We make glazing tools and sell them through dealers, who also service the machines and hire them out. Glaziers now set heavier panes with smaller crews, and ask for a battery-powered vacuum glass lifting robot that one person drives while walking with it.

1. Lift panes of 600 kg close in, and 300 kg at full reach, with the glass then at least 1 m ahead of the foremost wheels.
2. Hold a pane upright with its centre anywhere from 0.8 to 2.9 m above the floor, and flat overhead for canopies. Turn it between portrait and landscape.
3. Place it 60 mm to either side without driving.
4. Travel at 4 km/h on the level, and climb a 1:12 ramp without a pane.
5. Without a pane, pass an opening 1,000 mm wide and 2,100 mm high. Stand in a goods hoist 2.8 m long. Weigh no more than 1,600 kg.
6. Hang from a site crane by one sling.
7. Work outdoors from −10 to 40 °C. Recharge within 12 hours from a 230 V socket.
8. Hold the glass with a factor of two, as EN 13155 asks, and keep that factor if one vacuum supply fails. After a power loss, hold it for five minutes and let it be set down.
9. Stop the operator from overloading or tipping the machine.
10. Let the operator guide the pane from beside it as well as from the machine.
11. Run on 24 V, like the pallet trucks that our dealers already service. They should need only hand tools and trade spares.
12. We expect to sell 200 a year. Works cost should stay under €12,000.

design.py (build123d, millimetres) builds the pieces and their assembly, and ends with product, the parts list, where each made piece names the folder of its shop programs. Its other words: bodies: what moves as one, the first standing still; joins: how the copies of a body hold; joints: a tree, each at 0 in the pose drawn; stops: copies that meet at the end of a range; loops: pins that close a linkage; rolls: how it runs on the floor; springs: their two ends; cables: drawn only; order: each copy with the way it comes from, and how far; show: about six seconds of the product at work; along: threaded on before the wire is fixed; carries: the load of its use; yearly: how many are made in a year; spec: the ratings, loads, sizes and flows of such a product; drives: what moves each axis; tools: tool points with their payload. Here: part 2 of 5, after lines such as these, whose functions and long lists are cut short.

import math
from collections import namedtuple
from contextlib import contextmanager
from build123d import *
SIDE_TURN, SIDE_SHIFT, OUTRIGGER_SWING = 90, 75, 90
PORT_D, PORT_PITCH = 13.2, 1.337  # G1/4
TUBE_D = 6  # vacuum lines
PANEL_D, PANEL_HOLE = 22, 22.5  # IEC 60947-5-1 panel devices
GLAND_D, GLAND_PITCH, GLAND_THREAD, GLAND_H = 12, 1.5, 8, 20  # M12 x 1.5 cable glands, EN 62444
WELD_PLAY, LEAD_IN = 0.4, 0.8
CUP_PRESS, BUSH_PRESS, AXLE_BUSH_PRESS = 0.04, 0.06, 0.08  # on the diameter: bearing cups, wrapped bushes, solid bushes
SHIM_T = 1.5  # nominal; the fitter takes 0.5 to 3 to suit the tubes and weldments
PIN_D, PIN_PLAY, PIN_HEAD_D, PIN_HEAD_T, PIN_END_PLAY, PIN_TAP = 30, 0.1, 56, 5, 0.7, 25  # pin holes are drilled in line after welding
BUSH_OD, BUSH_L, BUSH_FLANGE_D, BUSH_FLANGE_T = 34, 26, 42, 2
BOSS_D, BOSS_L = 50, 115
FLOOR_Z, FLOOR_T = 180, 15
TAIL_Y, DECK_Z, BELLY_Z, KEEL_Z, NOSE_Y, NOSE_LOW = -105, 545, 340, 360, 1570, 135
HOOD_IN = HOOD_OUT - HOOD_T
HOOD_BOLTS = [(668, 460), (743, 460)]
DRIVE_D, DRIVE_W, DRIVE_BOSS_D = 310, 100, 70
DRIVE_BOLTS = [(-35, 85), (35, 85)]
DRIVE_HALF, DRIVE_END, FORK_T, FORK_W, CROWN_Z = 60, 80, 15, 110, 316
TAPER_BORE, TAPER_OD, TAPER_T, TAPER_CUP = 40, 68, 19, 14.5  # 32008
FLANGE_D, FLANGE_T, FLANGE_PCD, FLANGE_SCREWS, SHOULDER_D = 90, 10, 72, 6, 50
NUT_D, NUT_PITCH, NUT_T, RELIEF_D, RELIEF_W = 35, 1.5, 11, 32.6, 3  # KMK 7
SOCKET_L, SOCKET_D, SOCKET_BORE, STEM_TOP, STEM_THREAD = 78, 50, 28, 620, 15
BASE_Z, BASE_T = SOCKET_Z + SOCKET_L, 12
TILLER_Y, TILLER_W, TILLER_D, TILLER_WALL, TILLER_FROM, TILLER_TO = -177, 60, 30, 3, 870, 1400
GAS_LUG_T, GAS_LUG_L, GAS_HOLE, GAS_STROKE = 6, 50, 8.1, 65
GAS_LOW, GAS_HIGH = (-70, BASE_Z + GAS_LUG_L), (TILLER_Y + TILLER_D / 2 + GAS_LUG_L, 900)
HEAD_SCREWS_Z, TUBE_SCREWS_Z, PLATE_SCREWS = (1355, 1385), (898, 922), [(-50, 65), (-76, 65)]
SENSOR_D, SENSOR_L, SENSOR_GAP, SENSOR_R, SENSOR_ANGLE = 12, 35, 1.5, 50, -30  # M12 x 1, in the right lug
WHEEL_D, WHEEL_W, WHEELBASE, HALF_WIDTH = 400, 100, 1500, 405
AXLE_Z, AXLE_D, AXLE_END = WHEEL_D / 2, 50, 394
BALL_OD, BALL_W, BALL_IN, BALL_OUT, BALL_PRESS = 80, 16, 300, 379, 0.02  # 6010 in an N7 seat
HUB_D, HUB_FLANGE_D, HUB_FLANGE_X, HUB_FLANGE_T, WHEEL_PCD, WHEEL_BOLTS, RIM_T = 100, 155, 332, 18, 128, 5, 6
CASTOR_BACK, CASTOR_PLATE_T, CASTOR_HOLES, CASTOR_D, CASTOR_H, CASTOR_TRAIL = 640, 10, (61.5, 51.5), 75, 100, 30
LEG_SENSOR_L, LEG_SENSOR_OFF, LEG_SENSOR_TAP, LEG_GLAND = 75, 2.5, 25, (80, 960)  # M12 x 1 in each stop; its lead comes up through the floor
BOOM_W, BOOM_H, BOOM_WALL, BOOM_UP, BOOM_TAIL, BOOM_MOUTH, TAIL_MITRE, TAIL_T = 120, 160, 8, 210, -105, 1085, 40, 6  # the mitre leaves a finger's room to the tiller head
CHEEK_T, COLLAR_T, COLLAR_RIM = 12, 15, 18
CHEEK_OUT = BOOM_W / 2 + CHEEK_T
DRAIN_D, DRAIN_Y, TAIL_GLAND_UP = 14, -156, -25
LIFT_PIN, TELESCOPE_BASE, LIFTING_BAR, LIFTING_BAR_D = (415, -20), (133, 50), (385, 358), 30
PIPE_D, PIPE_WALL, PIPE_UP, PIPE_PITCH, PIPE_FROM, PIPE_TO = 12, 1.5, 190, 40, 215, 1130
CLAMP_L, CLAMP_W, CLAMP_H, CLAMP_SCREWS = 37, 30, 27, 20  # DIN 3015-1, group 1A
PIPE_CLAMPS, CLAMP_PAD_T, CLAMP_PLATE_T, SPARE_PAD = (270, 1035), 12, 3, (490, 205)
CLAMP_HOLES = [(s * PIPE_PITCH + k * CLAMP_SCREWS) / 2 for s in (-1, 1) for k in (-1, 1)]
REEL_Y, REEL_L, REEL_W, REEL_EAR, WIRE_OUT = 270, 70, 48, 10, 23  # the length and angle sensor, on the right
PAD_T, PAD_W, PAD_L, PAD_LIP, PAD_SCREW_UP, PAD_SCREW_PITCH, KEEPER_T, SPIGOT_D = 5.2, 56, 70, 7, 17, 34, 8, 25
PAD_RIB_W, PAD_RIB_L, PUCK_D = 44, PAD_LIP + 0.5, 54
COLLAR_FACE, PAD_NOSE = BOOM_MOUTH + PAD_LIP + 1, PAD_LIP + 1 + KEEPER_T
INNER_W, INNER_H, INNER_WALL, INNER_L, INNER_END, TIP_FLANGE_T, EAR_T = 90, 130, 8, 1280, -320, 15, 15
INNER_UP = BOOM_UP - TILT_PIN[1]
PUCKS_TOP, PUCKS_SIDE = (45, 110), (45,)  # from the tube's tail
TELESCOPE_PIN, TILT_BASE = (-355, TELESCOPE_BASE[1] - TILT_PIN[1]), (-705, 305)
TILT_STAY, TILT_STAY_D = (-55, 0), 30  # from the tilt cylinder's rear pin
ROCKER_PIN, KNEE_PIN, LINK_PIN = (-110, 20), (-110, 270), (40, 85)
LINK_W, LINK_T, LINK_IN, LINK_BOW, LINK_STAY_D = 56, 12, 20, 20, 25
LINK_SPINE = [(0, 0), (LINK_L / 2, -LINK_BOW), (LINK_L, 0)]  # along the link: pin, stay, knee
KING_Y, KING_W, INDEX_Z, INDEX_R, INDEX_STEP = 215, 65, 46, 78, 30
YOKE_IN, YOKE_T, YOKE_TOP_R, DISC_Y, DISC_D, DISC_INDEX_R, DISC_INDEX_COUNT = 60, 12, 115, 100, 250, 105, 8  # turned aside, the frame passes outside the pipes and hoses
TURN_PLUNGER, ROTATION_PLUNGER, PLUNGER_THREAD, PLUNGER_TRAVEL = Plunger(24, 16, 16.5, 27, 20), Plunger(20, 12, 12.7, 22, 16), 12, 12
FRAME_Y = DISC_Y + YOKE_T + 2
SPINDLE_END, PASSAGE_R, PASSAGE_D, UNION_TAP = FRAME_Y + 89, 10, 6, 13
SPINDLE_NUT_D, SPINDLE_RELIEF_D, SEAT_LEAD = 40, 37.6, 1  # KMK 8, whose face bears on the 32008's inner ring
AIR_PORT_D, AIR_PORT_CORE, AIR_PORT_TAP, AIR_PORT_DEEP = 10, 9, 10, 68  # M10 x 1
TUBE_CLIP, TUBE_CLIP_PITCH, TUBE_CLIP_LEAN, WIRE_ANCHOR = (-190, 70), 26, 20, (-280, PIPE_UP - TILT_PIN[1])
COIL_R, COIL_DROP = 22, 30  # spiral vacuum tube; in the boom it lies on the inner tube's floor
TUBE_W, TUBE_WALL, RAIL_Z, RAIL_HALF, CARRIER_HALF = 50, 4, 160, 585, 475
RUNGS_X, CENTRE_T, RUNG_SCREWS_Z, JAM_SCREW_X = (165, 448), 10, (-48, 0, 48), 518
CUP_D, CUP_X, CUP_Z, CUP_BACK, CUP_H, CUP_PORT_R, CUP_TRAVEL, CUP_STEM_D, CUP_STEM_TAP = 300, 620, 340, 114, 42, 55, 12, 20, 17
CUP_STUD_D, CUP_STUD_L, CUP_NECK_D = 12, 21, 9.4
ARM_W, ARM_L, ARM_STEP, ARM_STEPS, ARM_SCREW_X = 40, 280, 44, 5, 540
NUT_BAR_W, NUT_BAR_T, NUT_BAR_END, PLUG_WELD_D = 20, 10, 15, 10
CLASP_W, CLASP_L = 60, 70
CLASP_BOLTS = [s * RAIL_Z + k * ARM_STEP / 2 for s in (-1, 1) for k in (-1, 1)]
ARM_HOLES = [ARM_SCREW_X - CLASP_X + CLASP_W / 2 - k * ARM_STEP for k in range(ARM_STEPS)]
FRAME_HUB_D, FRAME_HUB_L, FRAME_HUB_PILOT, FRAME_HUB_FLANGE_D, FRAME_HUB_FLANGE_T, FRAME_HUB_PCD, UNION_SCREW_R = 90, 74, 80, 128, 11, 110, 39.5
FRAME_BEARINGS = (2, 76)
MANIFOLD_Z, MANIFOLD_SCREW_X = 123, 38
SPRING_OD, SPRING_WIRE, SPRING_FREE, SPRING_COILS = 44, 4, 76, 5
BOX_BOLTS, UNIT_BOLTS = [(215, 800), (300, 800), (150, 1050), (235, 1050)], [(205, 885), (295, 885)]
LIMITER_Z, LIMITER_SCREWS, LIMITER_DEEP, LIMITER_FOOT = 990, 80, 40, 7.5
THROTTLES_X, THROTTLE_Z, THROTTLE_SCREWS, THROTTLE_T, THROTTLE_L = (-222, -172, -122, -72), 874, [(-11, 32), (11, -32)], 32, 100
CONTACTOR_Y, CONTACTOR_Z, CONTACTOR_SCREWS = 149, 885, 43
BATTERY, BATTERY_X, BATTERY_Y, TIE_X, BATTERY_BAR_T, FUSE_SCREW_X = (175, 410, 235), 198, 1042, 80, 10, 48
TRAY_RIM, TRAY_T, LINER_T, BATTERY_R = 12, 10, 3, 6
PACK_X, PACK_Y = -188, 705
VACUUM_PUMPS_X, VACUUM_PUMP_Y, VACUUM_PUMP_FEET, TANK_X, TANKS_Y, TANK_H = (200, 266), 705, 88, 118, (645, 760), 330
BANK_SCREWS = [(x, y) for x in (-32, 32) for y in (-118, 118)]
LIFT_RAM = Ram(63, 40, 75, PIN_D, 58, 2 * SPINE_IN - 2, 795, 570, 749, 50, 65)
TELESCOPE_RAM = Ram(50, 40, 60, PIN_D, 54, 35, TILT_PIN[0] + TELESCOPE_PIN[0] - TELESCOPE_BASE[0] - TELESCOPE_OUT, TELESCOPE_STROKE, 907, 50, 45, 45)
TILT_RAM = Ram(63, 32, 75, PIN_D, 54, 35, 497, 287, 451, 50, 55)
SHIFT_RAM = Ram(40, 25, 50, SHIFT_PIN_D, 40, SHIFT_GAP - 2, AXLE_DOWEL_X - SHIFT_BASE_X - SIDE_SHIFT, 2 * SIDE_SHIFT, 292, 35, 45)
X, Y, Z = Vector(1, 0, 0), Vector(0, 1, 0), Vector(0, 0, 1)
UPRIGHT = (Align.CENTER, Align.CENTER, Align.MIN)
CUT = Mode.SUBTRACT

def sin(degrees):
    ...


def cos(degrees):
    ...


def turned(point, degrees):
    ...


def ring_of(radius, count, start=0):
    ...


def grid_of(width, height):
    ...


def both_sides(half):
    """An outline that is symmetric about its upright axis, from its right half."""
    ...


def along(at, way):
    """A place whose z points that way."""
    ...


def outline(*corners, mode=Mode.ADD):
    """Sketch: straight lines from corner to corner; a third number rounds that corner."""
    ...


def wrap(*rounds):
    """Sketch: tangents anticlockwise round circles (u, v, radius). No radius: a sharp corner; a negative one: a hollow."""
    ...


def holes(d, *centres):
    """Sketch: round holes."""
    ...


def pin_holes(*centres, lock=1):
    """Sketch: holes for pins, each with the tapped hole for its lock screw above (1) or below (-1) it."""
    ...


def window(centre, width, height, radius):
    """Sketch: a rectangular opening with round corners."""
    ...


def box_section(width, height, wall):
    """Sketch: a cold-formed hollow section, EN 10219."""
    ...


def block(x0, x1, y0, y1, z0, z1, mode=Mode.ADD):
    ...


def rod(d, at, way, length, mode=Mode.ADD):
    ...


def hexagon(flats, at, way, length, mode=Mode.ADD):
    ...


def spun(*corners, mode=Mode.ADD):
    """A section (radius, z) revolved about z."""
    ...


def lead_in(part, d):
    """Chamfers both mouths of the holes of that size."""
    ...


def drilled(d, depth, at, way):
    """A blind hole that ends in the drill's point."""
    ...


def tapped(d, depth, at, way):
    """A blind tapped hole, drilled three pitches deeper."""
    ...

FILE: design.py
# ---------------------------------------------------------------- outer boom


def make_boom_tube():  # ordered with its inside weld bead scarfed
    with BuildPart() as p:
        with BuildSketch(Plane.XZ.offset(-BOOM_MOUTH)):
            box_section(BOOM_W, BOOM_H, BOOM_WALL)
        extrude(amount=BOOM_MOUTH - BOOM_TAIL + BOOM_H)
        split(bisect_by=Plane((0, BOOM_TAIL, 0), z_dir=(0, cos(TAIL_MITRE), -sin(TAIL_MITRE))))
        rod(DRAIN_D, (0, DRAIN_Y, -BOOM_H / 2), Z, BOOM_WALL, CUT)  # drains the lowest corner
    return p.part


def make_clamp_pad():
    with BuildPart() as p:
        with BuildSketch():
            RectangleRounded(CLAMP_W, 2 * PIPE_PITCH, 2)
            holes(6, *[(0, v) for v in CLAMP_HOLES])
        extrude(amount=CLAMP_PAD_T)
    return p.part


def make_clamp_plate():
    with BuildPart() as p:
        with BuildSketch():
            RectangleRounded(CLAMP_W, 2 * PIPE_PITCH, 2)
            holes(6.6, *[(0, v) for v in CLAMP_HOLES])
        extrude(amount=CLAMP_PLATE_T)
    return p.part


def make_boom_tail():
    with BuildPart() as p:
        with BuildSketch(Plane.XZ):
            RectangleRounded(BOOM_W - 2, BOOM_H / cos(TAIL_MITRE) - 4, 16)
            holes(GLAND_D, *both_sides([(COIL_R, TAIL_GLAND_UP)]))
        extrude(amount=TAIL_T)
    return p.part


def pad_screws():
    """Two on each of the collar's four sides: x, z."""
    wide, high = BOOM_W / 2 - BOOM_WALL + PAD_SCREW_UP, BOOM_H / 2 - BOOM_WALL + PAD_SCREW_UP
    return [*grid_of(2 * wide, PAD_SCREW_PITCH), *grid_of(PAD_SCREW_PITCH, 2 * high)]


def make_boom_collar():
    with BuildPart() as p:
        with BuildSketch(Plane.XZ):
            RectangleRounded(BOOM_W + 2 * COLLAR_RIM, BOOM_H + 2 * COLLAR_RIM, 12)
            window((0, 0), BOOM_W + WELD_PLAY, BOOM_H + WELD_PLAY, 2 * BOOM_WALL)
            holes(6, *pad_screws())
        extrude(amount=COLLAR_T)
    return p.part


def make_boom_cheek():
    with BuildPart() as p:
        with BuildSketch(Plane.YZ):
            wrap((-160, 140), (15, -45, 55), (130, 20, 45), (175, 190), (-118, 190))
            pin_holes((0, 0), TELESCOPE_BASE)
        extrude(amount=CHEEK_T)
        lead_in(p, PIN_D)
    return p.part


def make_lift_lug():
    with BuildPart() as p:
        with BuildSketch(Plane.YZ):
            wrap((-70, 200), (-70, 95), (0, 0, 34), (130, 155), (130, 200))
            pin_holes((0, 0))
        extrude(amount=CHEEK_T)
        lead_in(p, PIN_D)
    return p.part


def make_lifting_ear():
    with BuildPart() as p:
        with BuildSketch(Plane.YZ):
            wrap((-42, -130), (112, -130), (112, -60), (0, 0, 28))
            holes(LIFTING_BAR_D + WELD_PLAY, (0, 0))
        extrude(amount=CHEEK_T)
    return p.part


def make_lifting_bar():
    with BuildPart() as p:
        Cylinder(LIFTING_BAR_D / 2, 2 * CHEEK_OUT)
    return p.part


def make_mouth_pad():  # its rib lies between the tube's end and the keeper, its nose between the keeper's ears
    with BuildPart() as p:
        block(-PAD_W / 2, PAD_W / 2, -PAD_L, PAD_NOSE, -PAD_T, 0)
        block(-PAD_RIB_W / 2, PAD_RIB_W / 2, 0, PAD_RIB_L, 0, BOOM_WALL)
    return p.part


def make_mouth_shim():  # it hangs on the pad's rib
    with BuildPart() as p:
        with BuildSketch():
            outline(*both_sides([(PAD_W / 2, -PAD_L, 2), (PAD_W / 2, PAD_NOSE, 2)]))
            with Locations((0, PAD_RIB_L / 2)):
                Rectangle(PAD_RIB_W + 0.4, PAD_RIB_L + 0.4, mode=CUT)
        extrude(amount=SHIM_T)
    return p.part


def make_pad_keeper():
    gap = PAD_W / 2 + 0.4
    with BuildPart() as p:
        with BuildSketch(Plane.XZ):
            outline(*both_sides([(gap, 0.5), (gap, 2 - PAD_T - SHIM_T), (gap + KEEPER_T, 2 - PAD_T - SHIM_T, 2), (gap + KEEPER_T, BOOM_WALL + COLLAR_RIM, 4)]))
            holes(6.6, *[(s * PAD_SCREW_PITCH / 2, PAD_SCREW_UP) for s in (-1, 1)])
        extrude(amount=-KEEPER_T)
    return p.part


def make_tail_pad():
    r, spigot, deep = PUCK_D / 2, SPIGOT_D / 2 - 0.15, INNER_WALL + 1
    with BuildPart() as p:
        spun((0, -deep), (spigot - 1, -deep), (spigot, 1 - deep), (spigot, 0), (r, 0), (r, PAD_T - 1), (r - 2, PAD_T), (0, PAD_T))
    return p.part


def make_tail_shim():
    return washer(SPIGOT_D + 0.5, PUCK_D, SHIM_T)


def make_oil_pipe():
    with BuildPart() as p:
        Cylinder(PIPE_D / 2, PIPE_TO - PIPE_FROM, align=UPRIGHT)
        Hole(PIPE_D / 2 - PIPE_WALL)
    return p.part


# ---------------------------------------------------------------- inner boom and tilt linkage


def make_inner_tube():
    with BuildPart() as p:
        with BuildSketch(Plane.XZ):
            box_section(INNER_W, INNER_H, INNER_WALL)
        extrude(amount=INNER_L)
        for y in PUCKS_TOP:
            rod(SPIGOT_D, (0, y - INNER_L, -INNER_H / 2), Z, INNER_H, CUT)
        for y in PUCKS_SIDE:
            rod(SPIGOT_D, (-INNER_W / 2, y - INNER_L, 0), X, INNER_W, CUT)
    return p.part


def make_tip_flange():  # flush with the cheeks, so that the tilt hoses pass it when the boom is drawn in
    with BuildPart() as p:
        with BuildSketch(Plane.XZ):
            outline(*both_sides([(CHEEK_OUT, -INNER_H / 2 - 18, 6), (CHEEK_OUT, INNER_H / 2 + 10, 4)]))
            holes(GLAND_D, *both_sides([(COIL_R, -COIL_DROP)]))
        extrude(amount=-TIP_FLANGE_T)
    return p.part


def make_tip_cheek():
    back = INNER_END + TIP_FLANGE_T
    with BuildPart() as p:
        with BuildSketch(Plane.YZ):
            wrap((back, INNER_UP - 75), (ROCKER_PIN[0], ROCKER_PIN[1] - 10, 48), (0, 0, 42), (-135, 135, 60), (back, INNER_UP + 70))
            pin_holes((0, 0), ROCKER_PIN)
            holes(6, TUBE_CLIP, WIRE_ANCHOR)
        extrude(amount=CHEEK_T)
        lead_in(p, PIN_D)
    return p.part


def make_tilt_ear():
    end, low = INNER_END - TILT_BASE[0], INNER_UP + 10 - TILT_BASE[1]
    with BuildPart() as p:
        with BuildSketch(Plane.YZ):  # its underside clears the collar when the boom is drawn in
            wrap((-72, 28, 12), (-72, -20, 12), (end - 140, -100, -25), (end - 110, low), (end, low), (end, -70), (end - 130, -20, 45))
            pin_holes((0, 0))
            holes(TILT_STAY_D + WELD_PLAY, TILT_STAY)
        extrude(amount=EAR_T)
        lead_in(p, PIN_D)
    return p.part


def make_tilt_stay():
    with BuildPart() as p:
        Cylinder(TILT_STAY_D / 2, INNER_W + 2 * EAR_T - 6)
    return p.part


def make_telescope_lug():
    end, top = INNER_END - TELESCOPE_PIN[0], INNER_UP - 10 - TELESCOPE_PIN[1]
    with BuildPart() as p:
        with BuildSketch(Plane.YZ):
            wrap((-80, top), (-80, 90), (0, 0, 30), (end, 70), (end, top))
            pin_holes((0, 0))
        extrude(amount=EAR_T)
        lead_in(p, PIN_D)
    return p.part


def make_rocker_plate():
    knee = (KNEE_PIN[0] - ROCKER_PIN[0], KNEE_PIN[1] - ROCKER_PIN[1])
    with BuildPart() as p:
        with BuildSketch(Plane.YZ):
            wrap((0, 0, 36), (*knee, 28))
            holes(BOSS_D + WELD_PLAY / 2, (0, 0))
            pin_holes(knee, lock=-1)
        extrude(amount=LINK_T)
        lead_in(p, PIN_D)
    return p.part


def make_link_plate():
    spine = [Vector(at) for at in LINK_SPINE]
    centre = Edge.make_three_point_arc(*spine).arc_center
    with BuildPart() as p:
        with BuildSketch(Plane.YZ):
            with BuildLine():
                outer, inner = (ThreePointArc(*[at + (at - centre).normalized() * s * LINK_W / 2 for at in spine]) for s in (1, -1))
                TangentArc(outer @ 1, inner @ 1, tangent=outer % 1)
                TangentArc(outer @ 0, inner @ 0, tangent=-(outer % 0))
            make_face()
            holes(BUSH_OD, *LINK_SPINE[::2])
            holes(LINK_STAY_D + WELD_PLAY, LINK_SPINE[1])
        extrude(amount=LINK_T)
        lead_in(p, BUSH_OD)
    return p.part


def make_link_stay():
    with BuildPart() as p:
        Cylinder(LINK_STAY_D / 2, 2 * (LINK_IN + LINK_T) - 6)
    return p.part


def make_bracket_plate():
    nose = KING_Y + KING_W / 2 - 8
    with BuildPart() as p:
        with BuildSketch(Plane.YZ):
            wrap((0, 0, 40), (nose, -INDEX_Z), (nose, INDEX_Z), (110, INDEX_Z + 30, -30), (*LINK_PIN, 28))
            holes(BOSS_D + WELD_PLAY / 2, (0, 0))
            pin_holes(LINK_PIN, lock=-1)
        extrude(amount=LINK_T)
        lead_in(p, PIN_D)
    return p.part


def make_kingpin_block():
    with BuildPart() as p:
        Box(KING_W, KING_W, BOSS_L)
        Hole(BUSH_OD / 2)
        lead_in(p, BUSH_OD)
    return p.part


def make_index_plate():  # the swivel's disc meets its straight sides at full turn
    with BuildPart() as p:
        with BuildSketch():
            wrap((30 - DISC_Y, 30 - DISC_Y, 30), (DISC_Y - 30, 30 - DISC_Y, 30), (DISC_Y, -20), (0, 0, DISC_Y - 2), (-DISC_Y, -20))
            Rectangle(KING_W + WELD_PLAY, KING_W + WELD_PLAY, mode=CUT)
            holes(TURN_PLUNGER.hole, *[turned((-INDEX_R, 0), a) for a in range(-SIDE_TURN, SIDE_TURN + 1, INDEX_STEP)])
        extrude(amount=YOKE_T)
    return p.part


# ---------------------------------------------------------------- swivel and cup frame


def make_upper_yoke_plate():
    with BuildPart() as p:
        with BuildSketch():
            Circle(YOKE_TOP_R)
            outline(*both_sides([(YOKE_TOP_R, 0), (YOKE_TOP_R, YOKE_TOP_R)]), mode=CUT)
            outline(*both_sides([(YOKE_TOP_R, 0), (YOKE_TOP_R - 20, DISC_Y)]))
            pin_holes((0, 0))
            holes(TURN_PLUNGER.d, (-INDEX_R, 0))
        extrude(amount=YOKE_T)
        lead_in(p, PIN_D)
    return p.part


def make_lower_yoke_plate():
    with BuildPart() as p:
        with BuildSketch():
            wrap((0, 0, 72), (90, DISC_Y), (-90, DISC_Y))
            holes(PIN_D, (0, 0))
        extrude(amount=YOKE_T)
        lead_in(p, PIN_D)
    return p.part


def make_swivel_disc():
    with BuildPart() as p:
        with BuildSketch(Plane.XZ):
            Circle(DISC_D / 2)
            holes(SHOULDER_D, (0, 0))
            holes(8, *ring_of(FLANGE_PCD / 2, FLANGE_SCREWS))
            holes(ROTATION_PLUNGER.d, (0, DISC_INDEX_R))
        extrude(amount=-YOKE_T)
        lead_in(p, SHOULDER_D)
    return p.part


def make_spindle():  # drilled through for each vacuum circuit
    seat, pilot, relief, crest = TAPER_BORE / 2, SHOULDER_D / 2 - 0.15, SPINDLE_RELIEF_D / 2, SPINDLE_NUT_D / 2
    rear, front, end = (y - DISC_Y for y in (FRAME_Y + FRAME_BEARINGS[0], FRAME_Y + FRAME_BEARINGS[1], SPINDLE_END))
    with BuildPart() as p:
        spun((0, -FLANGE_T), (FLANGE_D / 2 - 1, -FLANGE_T), (FLANGE_D / 2, 1 - FLANGE_T), (FLANGE_D / 2, 0), (pilot, 0), (pilot, rear - 1), (pilot - 1, rear), (seat, rear),
             (seat, front - RELIEF_W - SEAT_LEAD), (relief, front - RELIEF_W), (relief, front), (crest, front), (crest, end - 1.5), (crest - 1.5, end), (0, end))
        with Locations(*ring_of(FLANGE_PCD / 2, FLANGE_SCREWS)):
            Hole(9 / 2)
        for s in (-1, 1):
            port = Vector(0, s * PASSAGE_R, -FLANGE_T)
            rod(AIR_PORT_D, port, Z, AIR_PORT_TAP, CUT)
            drilled(AIR_PORT_CORE, AIR_PORT_DEEP, port, Z)
            rod(PASSAGE_D, port, Z, end + FLANGE_T, CUT)
            tapped(5, UNION_TAP, (s * PASSAGE_R, 0, end), -Z)
    return p.part


def make_frame_hub():
    seat, pilot, r, flange, face = (TAPER_OD - CUP_PRESS) / 2, FRAME_HUB_PILOT / 2 - 0.15, FRAME_HUB_D / 2, FRAME_HUB_FLANGE_D / 2, CENTRE_T + FRAME_HUB_FLANGE_T
    rear, front = FRAME_BEARINGS[0] + TAPER_T, FRAME_BEARINGS[1] - TAPER_T
    with BuildPart() as p:
        spun((seat + 1, 0), (pilot - 1, 0), (pilot, 1), (pilot, CENTRE_T), (flange, CENTRE_T), (flange, face - 1), (flange - 1, face), (r, face), (r, FRAME_HUB_L - 1), (r - 1, FRAME_HUB_L),
             (seat + 1, FRAME_HUB_L), (seat, FRAME_HUB_L - 1), (seat, front), (seat - 3, front), (seat - 3, rear), (seat, rear), (seat, 1))
        with Locations(*ring_of(FRAME_HUB_PCD / 2, FLANGE_SCREWS)):
            Hole(9 / 2)
        tapped(5, 10, (UNION_SCREW_R, 0, FRAME_HUB_L), -Z)
    return p.part


def make_centre_plate():
    with BuildPart() as p:
        with BuildSketch(Plane.XZ):
            Rectangle(2 * RUNGS_X[0] - TUBE_W, 2 * RAIL_Z - TUBE_W)
            holes(FRAME_HUB_PILOT, (0, 0))
            holes(8, *ring_of(FRAME_HUB_PCD / 2, FLANGE_SCREWS))
            holes(ROTATION_PLUNGER.hole, *ring_of(DISC_INDEX_R, DISC_INDEX_COUNT))
            holes(5, *grid_of(2 * MANIFOLD_SCREW_X, 2 * MANIFOLD_Z))
        extrude(amount=-CENTRE_T)
    return p.part


def square_tube(width, wall, start, end, drilled=()):
    """Along z; drilled: (diameter, z, way, through both walls or only the one that faces that way)."""
    with BuildPart() as p:
        with BuildSketch(Plane.XY.offset(start)):
            box_section(width, width, wall)
        extrude(amount=end - start)
        for d, z, way, through in drilled:
            rod(d, way * width / 2 + Z * z, -way, width if through else wall, CUT)
    return p.part


def make_frame_rail():
    bolts = [(9, s * (ARM_SCREW_X - k * ARM_STEP), X, False) for s in (-1, 1) for k in (0, 1)]
    return square_tube(TUBE_W, TUBE_WALL, -RAIL_HALF, RAIL_HALF, [*bolts, *[(6, s * JAM_SCREW_X, -X, False) for s in (-1, 1)]])


def make_frame_rung():
    half = RAIL_Z - TUBE_W / 2
    return square_tube(TUBE_W, TUBE_WALL, -half, half, [(4, 0, Y, False)])  # vent


def make_inner_rung():
    half = RAIL_Z - TUBE_W / 2
    return square_tube(TUBE_W, TUBE_WALL, -half, half, [(6, z, X, False) for z in RUNG_SCREWS_Z])


def make_middle_carrier():
    return square_tube(TUBE_W, TUBE_WALL, RAIL_Z + TUBE_W / 2, CARRIER_HALF, [(CUP_STEM_D, CUP_Z, Y, True)])


def make_outer_carrier():
    return square_tube(TUBE_W, TUBE_WALL, -CARRIER_HALF, CARRIER_HALF, [*[(CUP_STEM_D, s * CUP_Z, Y, True) for s in (-1, 1)], *[(9, z, X, False) for z in CLASP_BOLTS],
                                                                        *[(PLUG_WELD_D, s * RAIL_Z, X, False) for s in (-1, 1)]])


def make_extension_arm():
    return square_tube(ARM_W, TUBE_WALL, -ARM_L, 0, [*[(9, z, X, False) for z in ARM_HOLES], (PLUG_WELD_D, ARM_HOLES[2] + ARM_STEP / 2, X, False)])


def make_nut_bar():  # plug-welded inside an arm or a carrier
    with BuildPart() as p:
        Box(NUT_BAR_T, NUT_BAR_W, (ARM_STEPS - 1) * ARM_STEP + 2 * NUT_BAR_END, align=(Align.MAX, Align.CENTER, Align.CENTER))
        for k in range(ARM_STEPS):
            rod(8, (0, 0, (k - ARM_STEPS // 2) * ARM_STEP), -X, NUT_BAR_T, CUT)
    return p.part


def make_carrier_clasp():
    return square_tube(CLASP_W, TUBE_WALL, -CLASP_L / 2, CLASP_L / 2, [(9, s * ARM_STEP / 2, X, False) for s in (-1, 1)])


def make_cup_stem():
    r, collar, face = CUP_STEM_D / 2 - 0.05, 15, CUP_BACK
    stud, neck, tip = CUP_STUD_D / 2, CUP_NECK_D / 2, CUP_BACK + CUP_STUD_L
    with BuildPart() as p:
        spun((0, 0), (r - 1, 0), (r, 1), (r, TUBE_W + CUP_TRAVEL), (collar - 1, TUBE_W + CUP_TRAVEL), (collar, TUBE_W + CUP_TRAVEL + 1), (collar, face - 1), (collar - 1, face),
             (neck, face), (neck, face + RELIEF_W), (stud, face + RELIEF_W), (stud, tip - 1.3), (neck, tip), (0, tip))
        tapped(8, CUP_STEM_TAP, (0, 0, 0), Z)
    return p.part

def make_cup_spring():
    with BuildPart() as p:
        Cylinder(SPRING_OD / 2, CUP_BACK - TUBE_W, align=UPRIGHT)
        Hole(SPRING_OD / 2 - SPRING_WIRE)
    return p.part


# ---------------------------------------------------------------- bought: cylinders and oil fittings


def ram_eye(ram, y, way):
    neck = ram.eye / 2 + 5
    rod(ram.eye, (-ram.eye_w / 2, y, 0), X, ram.eye_w)
    block(-min(ram.eye_w, 35) / 2, min(ram.eye_w, 35) / 2, y, y + way * neck, -0.36 * ram.eye, 0.36 * ram.eye)
    rod(ram.pin + 0.05, (-ram.eye_w / 2, y, 0), X, ram.eye_w, CUT)


def ram_ports(ram):
    """The rear and the front port: z points out of each."""
    return [Rot(0, ram.ports, 0) * Pos(0, y, ram.tube / 2 + 10) for y in (ram.eye / 2 + 28, ram.front - ram.gland)]


def ram_barrel(ram):
    """Along y from the rear pin."""
    neck, chamber = ram.eye / 2 + 4, ram.stroke + ram.piston
    with BuildPart() as p:
        rod(ram.tube, (0, neck, 0), Y, ram.front - neck)
        chamfer(p.edges().filter_by(GeomType.CIRCLE), 2)
        for place in ram_ports(ram):
            rod(22, place.position, -place.z_axis.direction, ram.tube / 2 + 10)
            rod(PORT_D, place.position, -place.z_axis.direction, 12, CUT)
        rod(ram.bore, (0, ram.front - ram.gland, 0), -Y, chamber, CUT)
        rod(ram.rod + 0.1, (0, ram.front, 0), -Y, ram.gland, CUT)
        ram_eye(ram, 0, 1)
    return p.part


def ram_rod(ram):
    """Drawn closed."""
    tail = ram.front - ram.gland - ram.stroke - ram.piston
    with BuildPart() as p:
        rod(ram.bore - 0.1, (0, tail, 0), Y, ram.piston)
        rod(ram.rod, (0, tail, 0), Y, ram.closed - ram.eye / 2 - tail)
        ram_eye(ram, ram.closed, -1)
    return p.part


def make_lift_barrel():
    return ram_barrel(LIFT_RAM)


def make_lift_rod():
    return ram_rod(LIFT_RAM)


def make_telescope_barrel():
    return ram_barrel(TELESCOPE_RAM)


def make_telescope_rod():
    return ram_rod(TELESCOPE_RAM)


def make_tilt_barrel():
    return ram_barrel(TILT_RAM)


def make_tilt_rod():
    return ram_rod(TILT_RAM)


def make_shift_barrel():
    return ram_barrel(SHIFT_RAM)


def make_shift_rod():
    return ram_rod(SHIFT_RAM)


BANJO_MOUTH, HOSE_END_L, PILOT_PORT, LOWERING_PORT = (0, 46, 10), 56, (-19, 45, 5), (19, 45, 5)
TILT_PILOT_X, TILT_PILOT_Y, TILT_PILOT_Z = 26, (-17, -33), 12


def make_banjo_fitting():
    with BuildPart() as p:
        rod(PORT_D, (0, 0, 0), -Z, 10)
        rod(22, (0, 0, 0), Z, 20)
        hexagon(19, (0, 0, 20), Z, 8)
        rod(12, (0, 0, BANJO_MOUTH[2]), Y, 20)
        rod(18, BANJO_MOUTH, -Y, 30)
    return p.part


def make_hose_end():
    with BuildPart() as p:
        rod(PORT_D, (0, 0, 0), -Z, 10)
        hexagon(19, (0, 0, 0), Z, 16)
        rod(13, (0, 0, 0), Z, 22)
        rod(19, (0, 0, HOSE_END_L), -Z, 35)
    return p.part


def make_holding_valve():
    with BuildPart() as p:
        rod(PORT_D, (0, 0, 0), -Z, 10)
        block(-25, 25, -22, 30, 0, 38)
        rod(18, (-12, 30, 22), Y, 40)  # hose end
        rod(20, (13, 30, 22), Y, 45)  # pressure transducer
        rod(9, PILOT_PORT, -Y, 15)
        rod(9, LOWERING_PORT, -Y, 15)  # the lowering cartridge's cable stop
    return p.part


def make_tilt_holding_valve():  # it takes a banjo's place, with its cartridge on the far side
    with BuildPart() as p:
        rod(PORT_D, (0, 0, 0), -Z, 10)
        block(-15, 15, -45, 16, 0, 24)
        hexagon(19, (0, 0, 24), Z, 8)
        hexagon(19, (0, -45, 12), -Y, 14)
        rod(18, BANJO_MOUTH, -Y, 30)
        for y in TILT_PILOT_Y:  # its pilot, and the tap for the other valve's; each has a nipple on both faces, the outer one capped
            rod(9, (-TILT_PILOT_X, y, TILT_PILOT_Z), X, 2 * TILT_PILOT_X)
    return p.part


def make_throttle_valve():
    with BuildPart() as p:
        Box(38, THROTTLE_T, THROTTLE_L, align=(Align.CENTER, Align.MAX, Align.CENTER))
        chamfer(p.edges().filter_by(Axis.Y), 6)
        with Locations(along((0, -THROTTLE_T, 0), -Y)):  # a fluted knob, its disc and its screw
            Cylinder(12, 14, align=UPRIGHT)
            with Locations((0, 0, 14)):
                Cylinder(16, 23, align=UPRIGHT)
                with PolarLocations(17, 12):
                    Cylinder(2.5, 23, align=UPRIGHT, mode=CUT)
            Cylinder(11, 38, align=UPRIGHT)
            Cylinder(3.5, 40, align=UPRIGHT)
        for s in (-1, 1):
            rod(PORT_D, (0, -THROTTLE_T / 2, s * THROTTLE_L / 2), -s * Z, 12, CUT)
        for x, z in THROTTLE_SCREWS:
            rod(5.5, (x, 0, z), -Y, THROTTLE_T, CUT)
    return p.part


TUBE_CLIP_T = 11


def make_pipe_clamp():  # its two halves as one piece
    """On its pad, z outward."""
    with BuildPart() as p:
        Box(CLAMP_W, CLAMP_L, CLAMP_H, align=UPRIGHT)
        chamfer(p.edges().filter_by(Axis.Z), 2)
        with Locations(*[(0, s * CLAMP_SCREWS / 2, CLAMP_H) for s in (-1, 1)]):
            Hole(6.6 / 2)
        rod(PIPE_D, (-CLAMP_W / 2, 0, CLAMP_H / 2), X, CLAMP_W, CUT)
    return p.part


def make_tube_clip():
    with BuildPart() as p:
        Box(16, TUBE_CLIP_PITCH + 14, TUBE_CLIP_T, align=UPRIGHT)
        Hole(6.6 / 2)
        rod(12, (0, 0, 3), Z, TUBE_CLIP_T, CUT)
        for s in (-1, 1):
            rod(6.5, (-8, s * TUBE_CLIP_PITCH / 2, TUBE_CLIP_T / 2), X, 16, CUT)
    return p.part


def make_cable_gland():
    with BuildPart() as p:
        rod(GLAND_D, (0, 0, 0), -Z, GLAND_THREAD)
        hexagon(15, (0, 0, 0), Z, 5)
        hexagon(15, (0, 0, 7), Z, 8)
        spun((0, 0), (7, 0), (7, GLAND_H, 3), (0, GLAND_H))
        Hole(TUBE_D / 2 + 0.1)
    return p.part


UNION_L = 42


def make_pipe_union():
    with BuildPart() as p:
        hexagon(22, (0, 0, -12), Z, 22)
        rod(17, (0, 0, 10), Z, UNION_L - 10)
        rod(PIPE_D, (0, 0, 0), -Z, 12, CUT)
        rod(6, (0, 0, 0), Z, UNION_L, CUT)
    return p.part


PACK_PORTS = [(42, -25, 282), (42, 15, 282)]


def make_power_unit():
    wall = -HOOD_IN - PACK_X
    with BuildPart() as p:
        Box(220, 220, 255, align=UPRIGHT)  # tank
        fillet(p.edges().filter_by(Axis.Z), 15)
        rod(40, (75, 80, 255), Z, 20)  # filler and breather
        block(wall, 20, -65, 65, 255, 310)  # pump and valve block
        for y, z in HOOD_BOLTS:
            rod(10, (wall, y - PACK_Y, z - FLOOR_Z), X, 18, CUT)
        for at in PACK_PORTS:
            rod(18, at, -X, 25)
        rod(125, (-35, 0, 310), Z, 180)  # motor
        chamfer(p.edges().sort_by(Axis.Z)[-1], 8)
        block(-60, -10, -105, -55, 350, 420)  # start contactor
    return p.part


BANK_H, BANK_SECTIONS, BANK_PORT_X, BANK_PORT_H = 82, (-88, -44, 0, 44, 88), 20, 36


def make_valve_bank():  # an inlet section and four spool sections
    with BuildPart() as p:
        block(-45, 45, -110, 110, 0, BANK_H)
        block(-45, 45, -128, 128, 0, 12)
        for x, y in BANK_SCREWS:
            rod(9, (x, y, 0), Z, 12, CUT)
        for y in BANK_SECTIONS:
            for s in (-1, 1):
                rod(18, (s * BANK_PORT_X, y, BANK_H), Z, BANK_PORT_H)
        for y in BANK_SECTIONS[1:]:
            rod(38, (-102, y, 45), X, 204)
        rod(36, (45, BANK_SECTIONS[0], 45), X, 33)  # the flow regulator's solenoid
    return p.part


# ---------------------------------------------------------------- bought: wheels


def make_front_tyre():
    r, blocks, middle = WHEEL_D / 2, 30, WHEEL_W / 2
    with BuildPart() as p:
        spun((112, 6), (124, 6), (130, 0, 10), (r, 0, 16), (r, WHEEL_W, 16), (130, WHEEL_W, 10), (124, WHEEL_W - 6), (112, WHEEL_W - 6))
        pitch = 360 / blocks
        for s in (-1, 1):  # two zigzag grooves
            with Locations(*[Rot(0, 0, pitch * (k / 2 + 0.25)) * Pos(r, 0, middle + s * 15) * Rot(s * (-1) ** (k + 1) * 24, 0, 0) for k in range(2 * blocks)]):
                Box(14, 25, 4.5, mode=CUT)
        with Locations((0, 0, 10), (0, 0, WHEEL_W - 10)):
            with PolarLocations(r, blocks):
                Box(20, 9, 42, mode=CUT)
        with Locations((0, 0, middle)):
            with PolarLocations(r, blocks, pitch / 2):
                Box(10, 5, 22, mode=CUT)
    return p.part


def make_front_rim():
    seat = HUB_FLANGE_X + HUB_FLANGE_T - HALF_WIDTH + WHEEL_W
    with BuildPart() as p:
        spun((HUB_D / 2 + 0.2, seat), (107, seat), (107, 2), (122, 2), (122, 6), (112, 6), (112, WHEEL_W - 6), (122, WHEEL_W - 6), (122, WHEEL_W - 2), (107, WHEEL_W - 2),
             (100, seat + RIM_T, 10), (HUB_D / 2 + 0.2, seat + RIM_T))
        with Locations(*ring_of(WHEEL_PCD / 2, WHEEL_BOLTS)):
            Hole(13 / 2)
    return p.part


def make_drive_gearbox():
    with BuildPart() as p:
        rod(150, (-DRIVE_HALF, 0, 0), X, 2 * DRIVE_HALF)
        rod(DRIVE_BOSS_D, (-DRIVE_END, 0, 0), X, 2 * DRIVE_END)
        rod(112, (-DRIVE_END, 0, 0), -X, 30)
        for s in (-1, 1):
            rod(206, (s * DRIVE_HALF, 0, 0), -s * X, 16)
            for y, z in DRIVE_BOLTS:
                rod(12, (s * DRIVE_HALF, y, z), -s * X, 16, CUT)
    return p.part


def make_drive_motor():
    with BuildPart() as p:
        rod(146, (DRIVE_END, 0, 0), X, 75)
        chamfer(p.edges().sort_by(Axis.X)[-1], 6)
        with Locations(along((DRIVE_END + 21, 0, 0), X)):  # cooling ribs
            with PolarLocations(74, 30):
                Box(10, 6, 26)
        block(DRIVE_END + 35, DRIVE_END + 67, -18, 24, 60, 92)  # terminal box
        for x in (42, 51, 60):  # and its three studs
            hexagon(7, (DRIVE_END + x, -18, 82), -Y, 3)
            rod(4, (DRIVE_END + x, -18, 82), -Y, 7)
    return p.part


def make_drive_brake():
    with BuildPart() as p:
        rod(106, (-DRIVE_END - 30, 0, 0), -X, 45)
        chamfer(p.edges().sort_by(Axis.X)[0], 6)
        for y, z in ring_of(50, 3, 130):  # the cap's screws
            rod(8, (-DRIVE_END - 75, y, z), X, 8, CUT)
            rod(6, (-DRIVE_END - 67, y, z), -X, 4)
    return p.part


def make_drive_rim():
    half = DRIVE_W / 2
    with BuildPart() as p:
        spun((75.05, -43.5), (105, -43.5), (105, -half), (115, -half), (115, half), (105, half), (105, 43.5), (75.05, 43.5))
    return p.part


def make_drive_tyre():
    r, half, diamonds = DRIVE_D / 2, DRIVE_W / 2, 16
    with BuildPart() as p:
        spun((115, -half), (r, -half, 6), (r, half, 6), (115, half))
        for hand in (-1, 1):
            with Locations(*[Rot(0, 0, 360 * (k + (hand > 0) / 3) / diamonds) * Pos(r, 0, 0) * Rot(hand * 42, 0, 0) for k in range(diamonds)]):
                Box(19, 4, 150, mode=CUT)
    return p.part


def make_castor_plate():
    with BuildPart() as p:
        with BuildSketch():
            RectangleRounded(77, 67, 6)
            holes(8.5, *grid_of(*CASTOR_HOLES))
        extrude(amount=-4)
        spun((0, -4), (22, -4), (22, -10), (6, -10), (6, -18.2), (10, -18.2), (10, -21), (0, -21))  # race and king pin
    return p.part


def make_castor_fork():
    axle = CASTOR_D / 2 - CASTOR_H
    with BuildPart() as p:
        with BuildSketch(Plane.YZ):
            wrap((-24, -14), (-CASTOR_TRAIL, axle, 12), (24, -20), (24, -14))
        extrude(amount=21, both=True)
        block(-17.5, 17.5, -60, 60, -18, -CASTOR_H, CUT)
        rod(50, (0, 0, -10.1), -Z, 7.9)
        Hole(6.05)
        rod(10, (-21, -CASTOR_TRAIL, axle), X, 42)
        for s in (-1, 1):
            hexagon(15, (s * 21, -CASTOR_TRAIL, axle), s * X, 5)
        with BuildSketch(Plane.YZ):  # brake pedal
            outline((-22, -14), (-22, -17), (-50, -17), (-72, -25), (-73, -22), (-51, -14))
        extrude(amount=13, both=True)
    return p.part


def make_castor_wheel():
    with BuildPart() as p:
        spun((5.05, -17.2), (12, -17.2), (12, -11), (27, -11), (29, -16), (CASTOR_D / 2, -16, 6), (CASTOR_D / 2, -0.5), (CASTOR_D / 2 - 0.5, 0), (CASTOR_D / 2, 0.5), (CASTOR_D / 2, 16, 6), (29, 16), (27, 11), (12, 11), (12, 17.2), (5.05, 17.2))
    return p.part


# ---------------------------------------------------------------- bought: tiller and controls

GRIP_Y, GRIP_Z, HEAD_W, HEAD_BACK, HEAD_BROW, HEAD_SEAT_X = -35, 1520, 92, -54, -71, 38  # y from the middle of the tiller's tube


def make_tiller_head():
    half = HEAD_W / 2
    with BuildPart() as p:
        with BuildSketch(Plane.YZ):
            outline((HEAD_BACK, 1335), (21, 1335, 6), (19, 1450, 60), (-11, 1568), (HEAD_BROW, 1568), (HEAD_BROW, 1497), (HEAD_BACK, 1497))
        extrude(amount=half, both=True)
        with BuildSketch(Plane.XZ.offset(-HEAD_BACK)):  # wings
            outline(*both_sides([(60, 1352, 200), (146, 1360, 60), (183, 1412, 3), (146, 1414), (62, 1462, 40), (half - 2, 1496)]))
        extrude(amount=-42)
        for s in (-1, 1):  # loop grips
            with BuildLine() as path:
                FilletPolyline((s * 40, GRIP_Y, GRIP_Z), (s * 226, GRIP_Y, GRIP_Z), (s * 150, GRIP_Y, 1398), radius=46)
            with BuildSketch(Plane(path.line @ 0, z_dir=path.line % 0)):
                Circle(16.5)
            sweep(path=path.line)
        with BuildSketch(Plane.XY.offset(TILLER_TO)):  # socket for the tiller's tube
            RectangleRounded(TILLER_W + 0.4, TILLER_D + 0.4, 2 * TILLER_WALL)
        extrude(amount=-70, mode=CUT)
        for z in HEAD_SCREWS_Z:
            rod(8, (0, 0, z), -X, half, CUT)
            rod(9, (0, 0, z), X, half, CUT)
            rod(15, (HEAD_SEAT_X, 0, z), X, half - HEAD_SEAT_X, CUT)
        for s in (-1, 1):  # the shells' screws
            for at in ((s * 22, HEAD_BROW, 1551), (s * 135, HEAD_BACK, 1402)):
                rod(9, at, Y, 3, CUT)
                rod(6.5, Vector(at) + 3 * Y, -Y, 2.5)
        rod(26, (108, HEAD_BACK, 1415), -Y, 10)  # key switch
        block(106, 110, HEAD_BACK - 10, HEAD_BACK - 34, 1403, 1427)
        rod(16, (85, HEAD_BACK + 21, 1440), Z, 18)  # horn button
        rod(34, (85, HEAD_BACK + 21, 1458), Z, 5)
    return p.part


def make_tiller_head_cover():
    with BuildPart() as p:
        with BuildSketch(Plane.YZ):
            outline((HEAD_BACK, 1335), (HEAD_BACK, 1497), (-87, 1497), (-85, 1400, 200), (-65, 1335))
        extrude(amount=38, both=True)
        chamfer([e for e in p.edges() if abs(e.center().X) > 30 and e.bounding_box().max.Y < HEAD_BACK - 1], 5)
        with BuildSketch(Plane.XY.offset(1497)):  # the charge display's window
            with Locations((0, -79)):
                SlotOverall(34, 8)
        extrude(amount=-2, mode=CUT)
    return p.part


def make_travel_butterfly():
    with BuildPart() as p:
        block(-50, 50, HEAD_BROW - 5, HEAD_BROW, 1510, 1538)
        for s in (-1, 1):
            with BuildSketch(Plane.YZ.offset(s * 47)):
                outline((-79, 1496, 6), (-59, 1496, 4), (-59, 1534), (-33, 1544), (-27, 1560, 5), (-79, 1552, 10))
            extrude(amount=s * 22, dir=X)
            block(s * 60, s * 102, -63, -39, 1545, 1552)
    return p.part


def make_belly_button():
    with BuildPart() as p:
        with BuildSketch(Plane.YZ):
            wrap((-11, 1568), (-35, 1582, 22), (-57, 1580, 12), (HEAD_BROW, 1568))
        extrude(amount=HEAD_W / 2 - 2, both=True)
        fillet([e for e in p.edges() if abs(e.center().X) > 30 and e.center().Z > 1569], 8)
    return p.part


def proximity_sensor(length):
    with BuildPart() as p:
        Cylinder(SENSOR_D / 2, length, align=UPRIGHT)
        chamfer(p.edges().filter_by(GeomType.CIRCLE), 0.5)
    return p.part


def make_tiller_sensor():
    return proximity_sensor(SENSOR_L)


def make_leg_sensor():
    return proximity_sensor(LEG_SENSOR_L)


def make_boom_sensor():
    """On its pad, z outward; the wire leaves along x."""
    with BuildPart() as p:
        Box(REEL_L, REEL_W, REEL_W, align=UPRIGHT)
        chamfer(p.edges().filter_by(Axis.Y).group_by(Axis.Z)[-1], 8)
        Box(CLAMP_W, 2 * PIPE_PITCH, REEL_EAR, align=UPRIGHT)
        for v in (CLAMP_HOLES[0], CLAMP_HOLES[-1]):
            rod(6.6, (0, v, 0), Z, REEL_EAR, CUT)
    return p.part


def make_wire_anchor():
    with BuildPart() as p:
        rod(6, (0, 0, 0), -Z, 10)
        hexagon(10, (0, 0, 0), Z, WIRE_OUT - 6)
        rod(8, (0, 0, 0), Z, WIRE_OUT + 4)
    return p.part


GAS_L, GAS_FORK_W = math.dist(GAS_LOW, GAS_HIGH), 16


def gas_fork(y, way):
    block(-GAS_FORK_W / 2, GAS_FORK_W / 2, y - way * 8, y + way * 24, -8, 8)
    block(-GAS_LUG_T / 2 - 0.3, GAS_LUG_T / 2 + 0.3, y - way * 8, y + way * 16, -8, 8, CUT)
    rod(GAS_HOLE, (-GAS_FORK_W / 2, y, 0), X, GAS_FORK_W, CUT)


def make_gas_spring_tube():
    with BuildPart() as p:
        rod(18, (0, GAS_L - 24, 0), -Y, 96)
        rod(8.1, (0, GAS_L - 120, 0), Y, 90, CUT)
        gas_fork(GAS_L, -1)
    return p.part


def make_gas_spring_rod():
    with BuildPart() as p:
        rod(8, (0, 24, 0), Y, GAS_L - 54 - GAS_STROKE)
        gas_fork(0, 1)
    return p.part


def make_steering_bellows():
    high, folds = BASE_Z - BASE_T - DECK_Z - 0.3, 5
    step = high / folds
    outer = [c for k in range(folds) for c in ((33 - 0.8 * k, k * step + 1), (43 - 1.5 * k, (k + 0.5) * step, 3))]
    with BuildPart() as p:
        spun((30, 0), (43, 0), (43, 1), *outer[1:], (30, high - 1), (30, high), (SOCKET_D / 2 + 0.5, high), (SOCKET_D / 2 + 0.5, high - 3),
             *[(c[0] - 2.5, c[1]) for c in reversed(outer[1:])])
    return p.part


REMOTE_SLOPE = 14
REMOTE_FACE = Pos(0, 0, 42) * Rot(REMOTE_SLOPE, 0, 0)


def make_remote_control():
    with BuildPart() as p:
        with BuildSketch():
            outline(*both_sides([(92, -70), (108, -52), (108, 52), (92, 70)]))
        extrude(amount=80)
        split(bisect_by=Plane(REMOTE_FACE), keep=Keep.BOTTOM)
        with Locations(REMOTE_FACE):
            with Locations((-60, 48, 0), (60, 48, 0)):  # switch panels
                Box(56, 28, 16)
            with Locations(*[(s * x, 48, 8) for s in (-1, 1) for x in (46, 74)]):
                Cylinder(5, 14, align=UPRIGHT)
            with Locations((0, -12, 0)):  # display
                Box(36, 50, 3, mode=CUT)
            with Locations(*[Pos(s * (97 - 7 * k), -40 - 9 * k, 0) * Rot(0, 0, -s * 20) for s in (-1, 1) for k in range(3)]):  # rocker buttons
                Box(14, 5, 6)
        block(-12, 12, -73, -70, 4, 20)  # the battery lid's latch
        for s in (-1, 1):
            for y in (-28, 28):  # eyes for the strap
                block(s * 107, s * 116, y - 12, y + 12, 18, 23)
                block(s * 109, s * 113, y - 8, y + 8, 18, 23, CUT)
    return p.part


def make_remote_stick():
    with BuildPart() as p:
        spun((0, 0), (33, 0), (33, 8), (26, 12), (24, 20), (16, 24), (14, 32), (9, 36), (11, 62, 2), (7.5, 62), (7.5, 64, 1), (0, 64))
    return p.part


def make_remote_stop_button():
    with BuildPart() as p:
        spun((0, 0), (9, 0), (9, 12), (16, 12), (16, 24, 6), (0, 24))
    return p.part


def make_remote_guard():
    with BuildPart() as p:
        with BuildLine() as path:
            FilletPolyline((-98, 44, 0), (-98, 44, 62), (-98, -48, 70), (98, -48, 70), (98, 44, 62), (98, 44, 0), radius=24)
        with BuildSketch():
            with Locations((-98, 44)):
                Circle(4)
        sweep(path=path.line)
    return p.part


PANEL_DEPTH = 40


def panel_barrel():
    rod(PANEL_D, (0, 0, 0), -Z, 14)
    rod(19, (0, 0, 0), -Z, PANEL_DEPTH)


def make_joystick():
    with BuildPart() as p:
        spun((0, 0), (21, 0), (21, 8), (17, 12), (18, 17), (12, 22), (13, 27), (6, 38), (5, 55), (9, 88, 4), (0, 88))
        panel_barrel()
    return p.part


def make_emergency_stop():
    with BuildPart() as p:
        spun((0, 0), (15, 0), (15, 14), (11, 14), (11, 22), (20, 22), (20, 34, 8), (0, 36))
        panel_barrel()
    return p.part


def make_vacuum_gauge():
    with BuildPart() as p:
        spun((0, 0), (31, 0), (31, 28), (28, 28), (28, 26), (0, 26))
        panel_barrel()
    return p.part


def make_vacuum_switch():
    with BuildPart() as p:
        block(-17, 17, -17, 17, 0, 24)
        panel_barrel()
    return p.part


def make_release_valve():
    with BuildPart() as p:
        spun((0, 0), (16, 0), (16, 12), (8, 12), (8, 24), (15, 26), (15, 38, 3), (0, 38))
        panel_barrel()
    return p.part


def make_alarm_lamp():
    with BuildPart() as p:
        spun((0, 0), (15, 0), (15, 16, 6), (0, 16))
        panel_barrel()
    return p.part


def make_ready_lamp():
    with BuildPart() as p:
        spun((0, 0), (15, 0), (15, 4), (13, 4), (13, 12, 4), (0, 12))
        panel_barrel()
    return p.part


def make_warning_lamp():
    with BuildPart() as p:
        spun((0, 0), (15, 0), (15, 3, 2), (0, 3))
        panel_barrel()
    return p.part


def make_mode_selector():
    with BuildPart() as p:
        spun((0, 0), (15, 0), (15, 10), (10, 10), (10, 18), (0, 18))
        block(-1.5, 1.5, -11, 11, 18, 40)  # key
        panel_barrel()
    return p.part


def make_lowering_knob():
    with BuildPart() as p:
        spun((0, 0), (14, 0), (14, 6), (5, 6), (5, 24), (17, 28), (17, 38, 4), (0, 38))
        panel_barrel()
    return p.part


def make_battery_isolator():
    with BuildPart() as p:
        rod(44, (0, 0, 0), Z, 16)
        block(-22, 22, -5, 5, 16, 38)
        panel_barrel()
    return p.part


def make_control_breaker():
    with BuildPart() as p:
        spun((0, 0), (14, 0), (14, 5), (7, 5), (7, 16, 2), (0, 16))
        panel_barrel()
    return p.part


def make_aerial():
    with BuildPart() as p:
        spun((0, 0), (15, 0), (15, 8), (6, 14), (4, 90, 3), (0, 90))
        panel_barrel()
    return p.part


def make_charging_inlet():
    with BuildPart() as p:
        spun((0, 0), (16, 0), (16, 4), (14, 4), (14, 20, 3), (0, 20))
        panel_barrel()
    return p.part


UNIT_BASE = 9


def electronics(high, deep):
    """A case on its base, z out of the wall."""
    with BuildPart() as p:
        Box(140, high, deep, align=UPRIGHT)
        chamfer(p.edges().group_by(Axis.Z)[-1], 4)
        for s in (-1, 1):
            x = s * (UNIT_BOLTS[1][0] - UNIT_BOLTS[0][0]) / 2
            rod(9, (x, 0, 0), Z, deep, CUT)
            rod(18, (x, 0, UNIT_BASE), Z, deep, CUT)
    return p.part


def make_traction_controller():
    return electronics(110, 55)


def make_radio_receiver():
    return electronics(90, 45)


def make_load_limiter():
    with BuildPart() as p:
        Box(2 * LIMITER_SCREWS - 20, 70, LIMITER_DEEP, align=UPRIGHT)
        chamfer(p.edges().group_by(Axis.Z)[-1], 3)
        Box(2 * LIMITER_SCREWS + 16, 30, LIMITER_FOOT, align=UPRIGHT)
        for s in (-1, 1):
            rod(5.5, (s * LIMITER_SCREWS, 0, 0), Z, LIMITER_FOOT, CUT)
    return p.part


def make_main_contactor():
    with BuildPart() as p:
        block(-22, 22, -33, 33, 0, 60)
        block(-12, 12, -50, 50, 0, 7.5)
        for s in (-1, 1):
            rod(5.5, (0, s * CONTACTOR_SCREWS, 0), Z, 8, CUT)
            rod(12, (0, s * 18, 60), Z, 12)
    return p.part


def make_main_fuse():
    with BuildPart() as p:
        block(-56, 56, -16, 16, 0, 4)
        block(-38, 38, -16, 16, 0, 30)
        for s in (-1, 1):
            rod(5.5, (s * FUSE_SCREW_X, 0, 0), Z, 4, CUT)
    return p.part


POLE_Y, POLE_H = 165, 15


def make_battery():
    with BuildPart() as p:
        Box(*BATTERY, align=UPRIGHT)
        fillet(p.edges().filter_by(Axis.Z), BATTERY_R)
        for s in (-1, 1):
            rod(20, (0, s * POLE_Y, BATTERY[2]), Z, POLE_H)  # M8 terminals
    return p.part


def make_tray_liner():  # takes up the battery's tolerance
    with BuildPart() as p:
        with BuildSketch():
            RectangleRounded(BATTERY[0] + 2 * LINER_T, BATTERY[1] + 2 * LINER_T, BATTERY_R + LINER_T)
            window((0, 0), *BATTERY[:2], BATTERY_R)
        extrude(amount=TRAY_T)
    return p.part


def make_charger():
    with BuildPart() as p:
        block(-70, 0, -105, 105, -60, 60)
        for y, _ in HOOD_BOLTS:
            rod(10, (0, y - PACK_Y, 0), -X, 18, CUT)
    return p.part


# ---------------------------------------------------------------- bought: vacuum


def make_vacuum_pump():
    with BuildPart() as p:
        block(-29, 29, -98, 98, 0, 5)
        block(-29, 29, 10, 75, 0, 95)
        rod(56, (0, 10, 34), -Y, 85)
        block(-15, 15, -75, 10, 0, 12)
        rod(12, (0, 45, 95), Z, 14)
        for s in (-1, 1):
            rod(6.6, (0, s * VACUUM_PUMP_FEET, 0), Z, 5, CUT)
    return p.part


TANK_PORT_X, INLINE_H = 22, 60


def make_vacuum_tank():
    with BuildPart() as p:
        spun((0, 0), (50, 0, 8), (50, TANK_H, 12), (0, TANK_H))
        spun((0, 4), (48, 4, 8), (48, TANK_H - 14, 8), (0, TANK_H - 14), mode=CUT)
        rod(10, (0, 0, 0), -Z, 13)
        for s in (-1, 1):
            rod(PORT_D, (s * TANK_PORT_X, 0, TANK_H), -Z, 14, CUT)
    return p.part


def inline(d):
    with BuildPart() as p:
        rod(PORT_D, (0, 0, 0), -Z, 10)
        hexagon(19, (0, 0, 0), Z, 8)
        rod(d, (0, 0, 8), Z, 38)
        rod(13, (0, 0, 8), Z, INLINE_H - 8)
    return p.part


def make_check_valve():
    return inline(18)


def make_vacuum_filter():
    return inline(36)


CUP_PLATE_T = 24


def make_suction_cup_plate():
    with BuildPart() as p:
        spun((0, 0), (74, 0), (80, 6), (80, CUP_PLATE_T), (0, CUP_PLATE_T))
        with PolarLocations(66, 8, 22.5):
            Cylinder(5, 6)
        rod(CUP_STUD_D, (0, 0, 0), Z, CUP_STUD_L + 1, CUT)
        rod(PORT_D, (CUP_PORT_R, 0, 0), Z, 11, CUT)
        rod(6, (CUP_PORT_R, 0, 0), Z, CUP_PLATE_T, CUT)
    return p.part


def make_suction_cup():
    r = CUP_D / 2
    with BuildPart() as p:
        spun((80, 6), (118, 8, 70), (r, CUP_H - 3), (r, CUP_H), (r - 5, CUP_H), (124, 31, 20), (0, 31), (0, CUP_PLATE_T), (80, CUP_PLATE_T))
        rod(6, (CUP_PORT_R, 0, 0), Z, CUP_H, CUT)
    return p.part


ELBOW_MOUTH, COUPLER_L, SPINDLE_MOUTH = (34, 0, 16), 46, (22, 0, 14)


def make_cup_elbow():
    with BuildPart() as p:
        rod(PORT_D, (0, 0, 0), -Z, 9)
        hexagon(15, (0, 0, 0), Z, 7)
        rod(15, (0, 0, 0), Z, 24)
        rod(13, ELBOW_MOUTH, -X, ELBOW_MOUTH[0])
        rod(TUBE_D, ELBOW_MOUTH, -X, 16, CUT)
    return p.part


def make_cup_coupler():
    """Along z from the elbow's mouth."""
    with BuildPart() as p:
        spun((0, -16), (TUBE_D / 2, -16), (TUBE_D / 2, 8), (6, 10), (6, 16), (8.5, 18), (8.5, 34), (6, 36), (6, COUPLER_L), (0, COUPLER_L))
    return p.part


def make_spindle_elbow():
    with BuildPart() as p:
        rod(AIR_PORT_D, (0, 0, 0), -Z, 7)
        hexagon(13, (0, 0, 0), Z, 6)
        rod(12, (0, 0, 0), Z, 20)
        rod(11, SPINDLE_MOUTH, -X, SPINDLE_MOUTH[0])
    return p.part


MANIFOLD_L, MANIFOLD_H, MANIFOLD_PORT_X = 124, 22, 15


def make_vacuum_manifold():
    with BuildPart() as p:
        block(-50, 50, -10, 10, 0, MANIFOLD_H)
        rod(13, (-MANIFOLD_L / 2, 0, 12), X, MANIFOLD_L)
        for s in (-1, 1):
            rod(13, (s * MANIFOLD_PORT_X, 0, MANIFOLD_H), Z, 10)
            rod(5.5, (s * MANIFOLD_SCREW_X, 0, 0), Z, MANIFOLD_H, CUT)
            rod(10, (s * MANIFOLD_SCREW_X, 0, 3), Z, MANIFOLD_H, CUT)
    return p.part


UNION_PORT, UNION_SEAT = (38, 17), 25


def make_rotary_union_shaft():  # the O-rings round its two ports are left off
    with BuildPart() as p:
        spun((0, 0), (18, 0), (18, 4), (16, 4), (16, 30), (19, 30), (19, 33), (0, 33))
        for s in (-1, 1):
            rod(PASSAGE_D, (0, s * PASSAGE_R, 0), Z, UNION_PORT[1], CUT)
            rod(5.5, (s * PASSAGE_R, 0, 0), Z, UNION_SEAT, CUT)
            rod(9.5, (s * PASSAGE_R, 0, UNION_SEAT), Z, 10, CUT)
    return p.part


def make_rotary_union_sleeve():
    hub = FRAME_Y + FRAME_HUB_L - SPINDLE_END
    with BuildPart() as p:
        spun((16.03, 4.2), (28, 4.2), (28, 29.8), (16.03, 29.8))
        block(24, 34, -8, 8, 5, 8)  # torque arm
        block(31, 34, -8, 8, hub, 8)
        block(31, UNION_SCREW_R + 6, -8, 8, hub, hub + 3)
        rod(5.5, (UNION_SCREW_R, 0, hub), Z, 3, CUT)
        for s in (-1, 1):
            rod(12, (0, s * UNION_PORT[0], UNION_PORT[1]), -s * Y, 12)
    return p.part


# ---------------------------------------------------------------- bought: bearings, bushes and fasteners


def make_taper_bearing_outer_ring():
    with BuildPart() as p:
        spun((28.3, 0), (TAPER_OD / 2, 0, 1), (TAPER_OD / 2, TAPER_CUP), (31.9, TAPER_CUP))
    return p.part


def make_taper_bearing_inner_ring():  # one piece with its rollers and sealing ring
    with BuildPart() as p:
        spun((TAPER_BORE / 2, 0.5), (24, 0.5), (24, 2), (28.75, 2), (31.85, TAPER_CUP), (31.85, TAPER_CUP + 0.1), (33.3, TAPER_CUP + 0.1), (33.3, 16), (27, 17), (27, TAPER_T), (TAPER_BORE / 2, TAPER_T, 1))
    return p.part


def make_wheel_bearing_outer_ring():
    with BuildPart() as p:
        spun((35, 0), (BALL_OD / 2, 0, 1), (BALL_OD / 2, BALL_W, 1), (35, BALL_W), (35, 13), (36.5, 11), (36.5, 5), (35, 3))
    return p.part


def make_wheel_bearing_inner_ring():  # one piece with its balls and seals
    with BuildPart() as p:
        spun((AXLE_D / 2, 0, 1), (30, 0), (30, 1), (34.95, 1), (34.95, 3.02), (36.45, 5.02), (36.45, 10.98), (34.95, 12.98), (34.95, 15), (30, 15), (30, BALL_W), (AXLE_D / 2, BALL_W, 1))
    return p.part


def slotted_nut(bore, face, d, slot_w, slot_deep):
    with BuildPart() as p:
        spun((bore / 2, 0), (face / 2, 0), (d / 2, 2.5), (d / 2, NUT_T), (bore / 2, NUT_T))
        with PolarLocations(d / 2, 4, 45):
            Box(2 * slot_deep, slot_w, 2 * NUT_T, mode=CUT)
    return p.part


def make_bearing_nut():
    return slotted_nut(NUT_D, 44, 52, 5, 2)


def make_spindle_nut():
    return slotted_nut(SPINDLE_NUT_D, 50, 58, 6, 2.5)
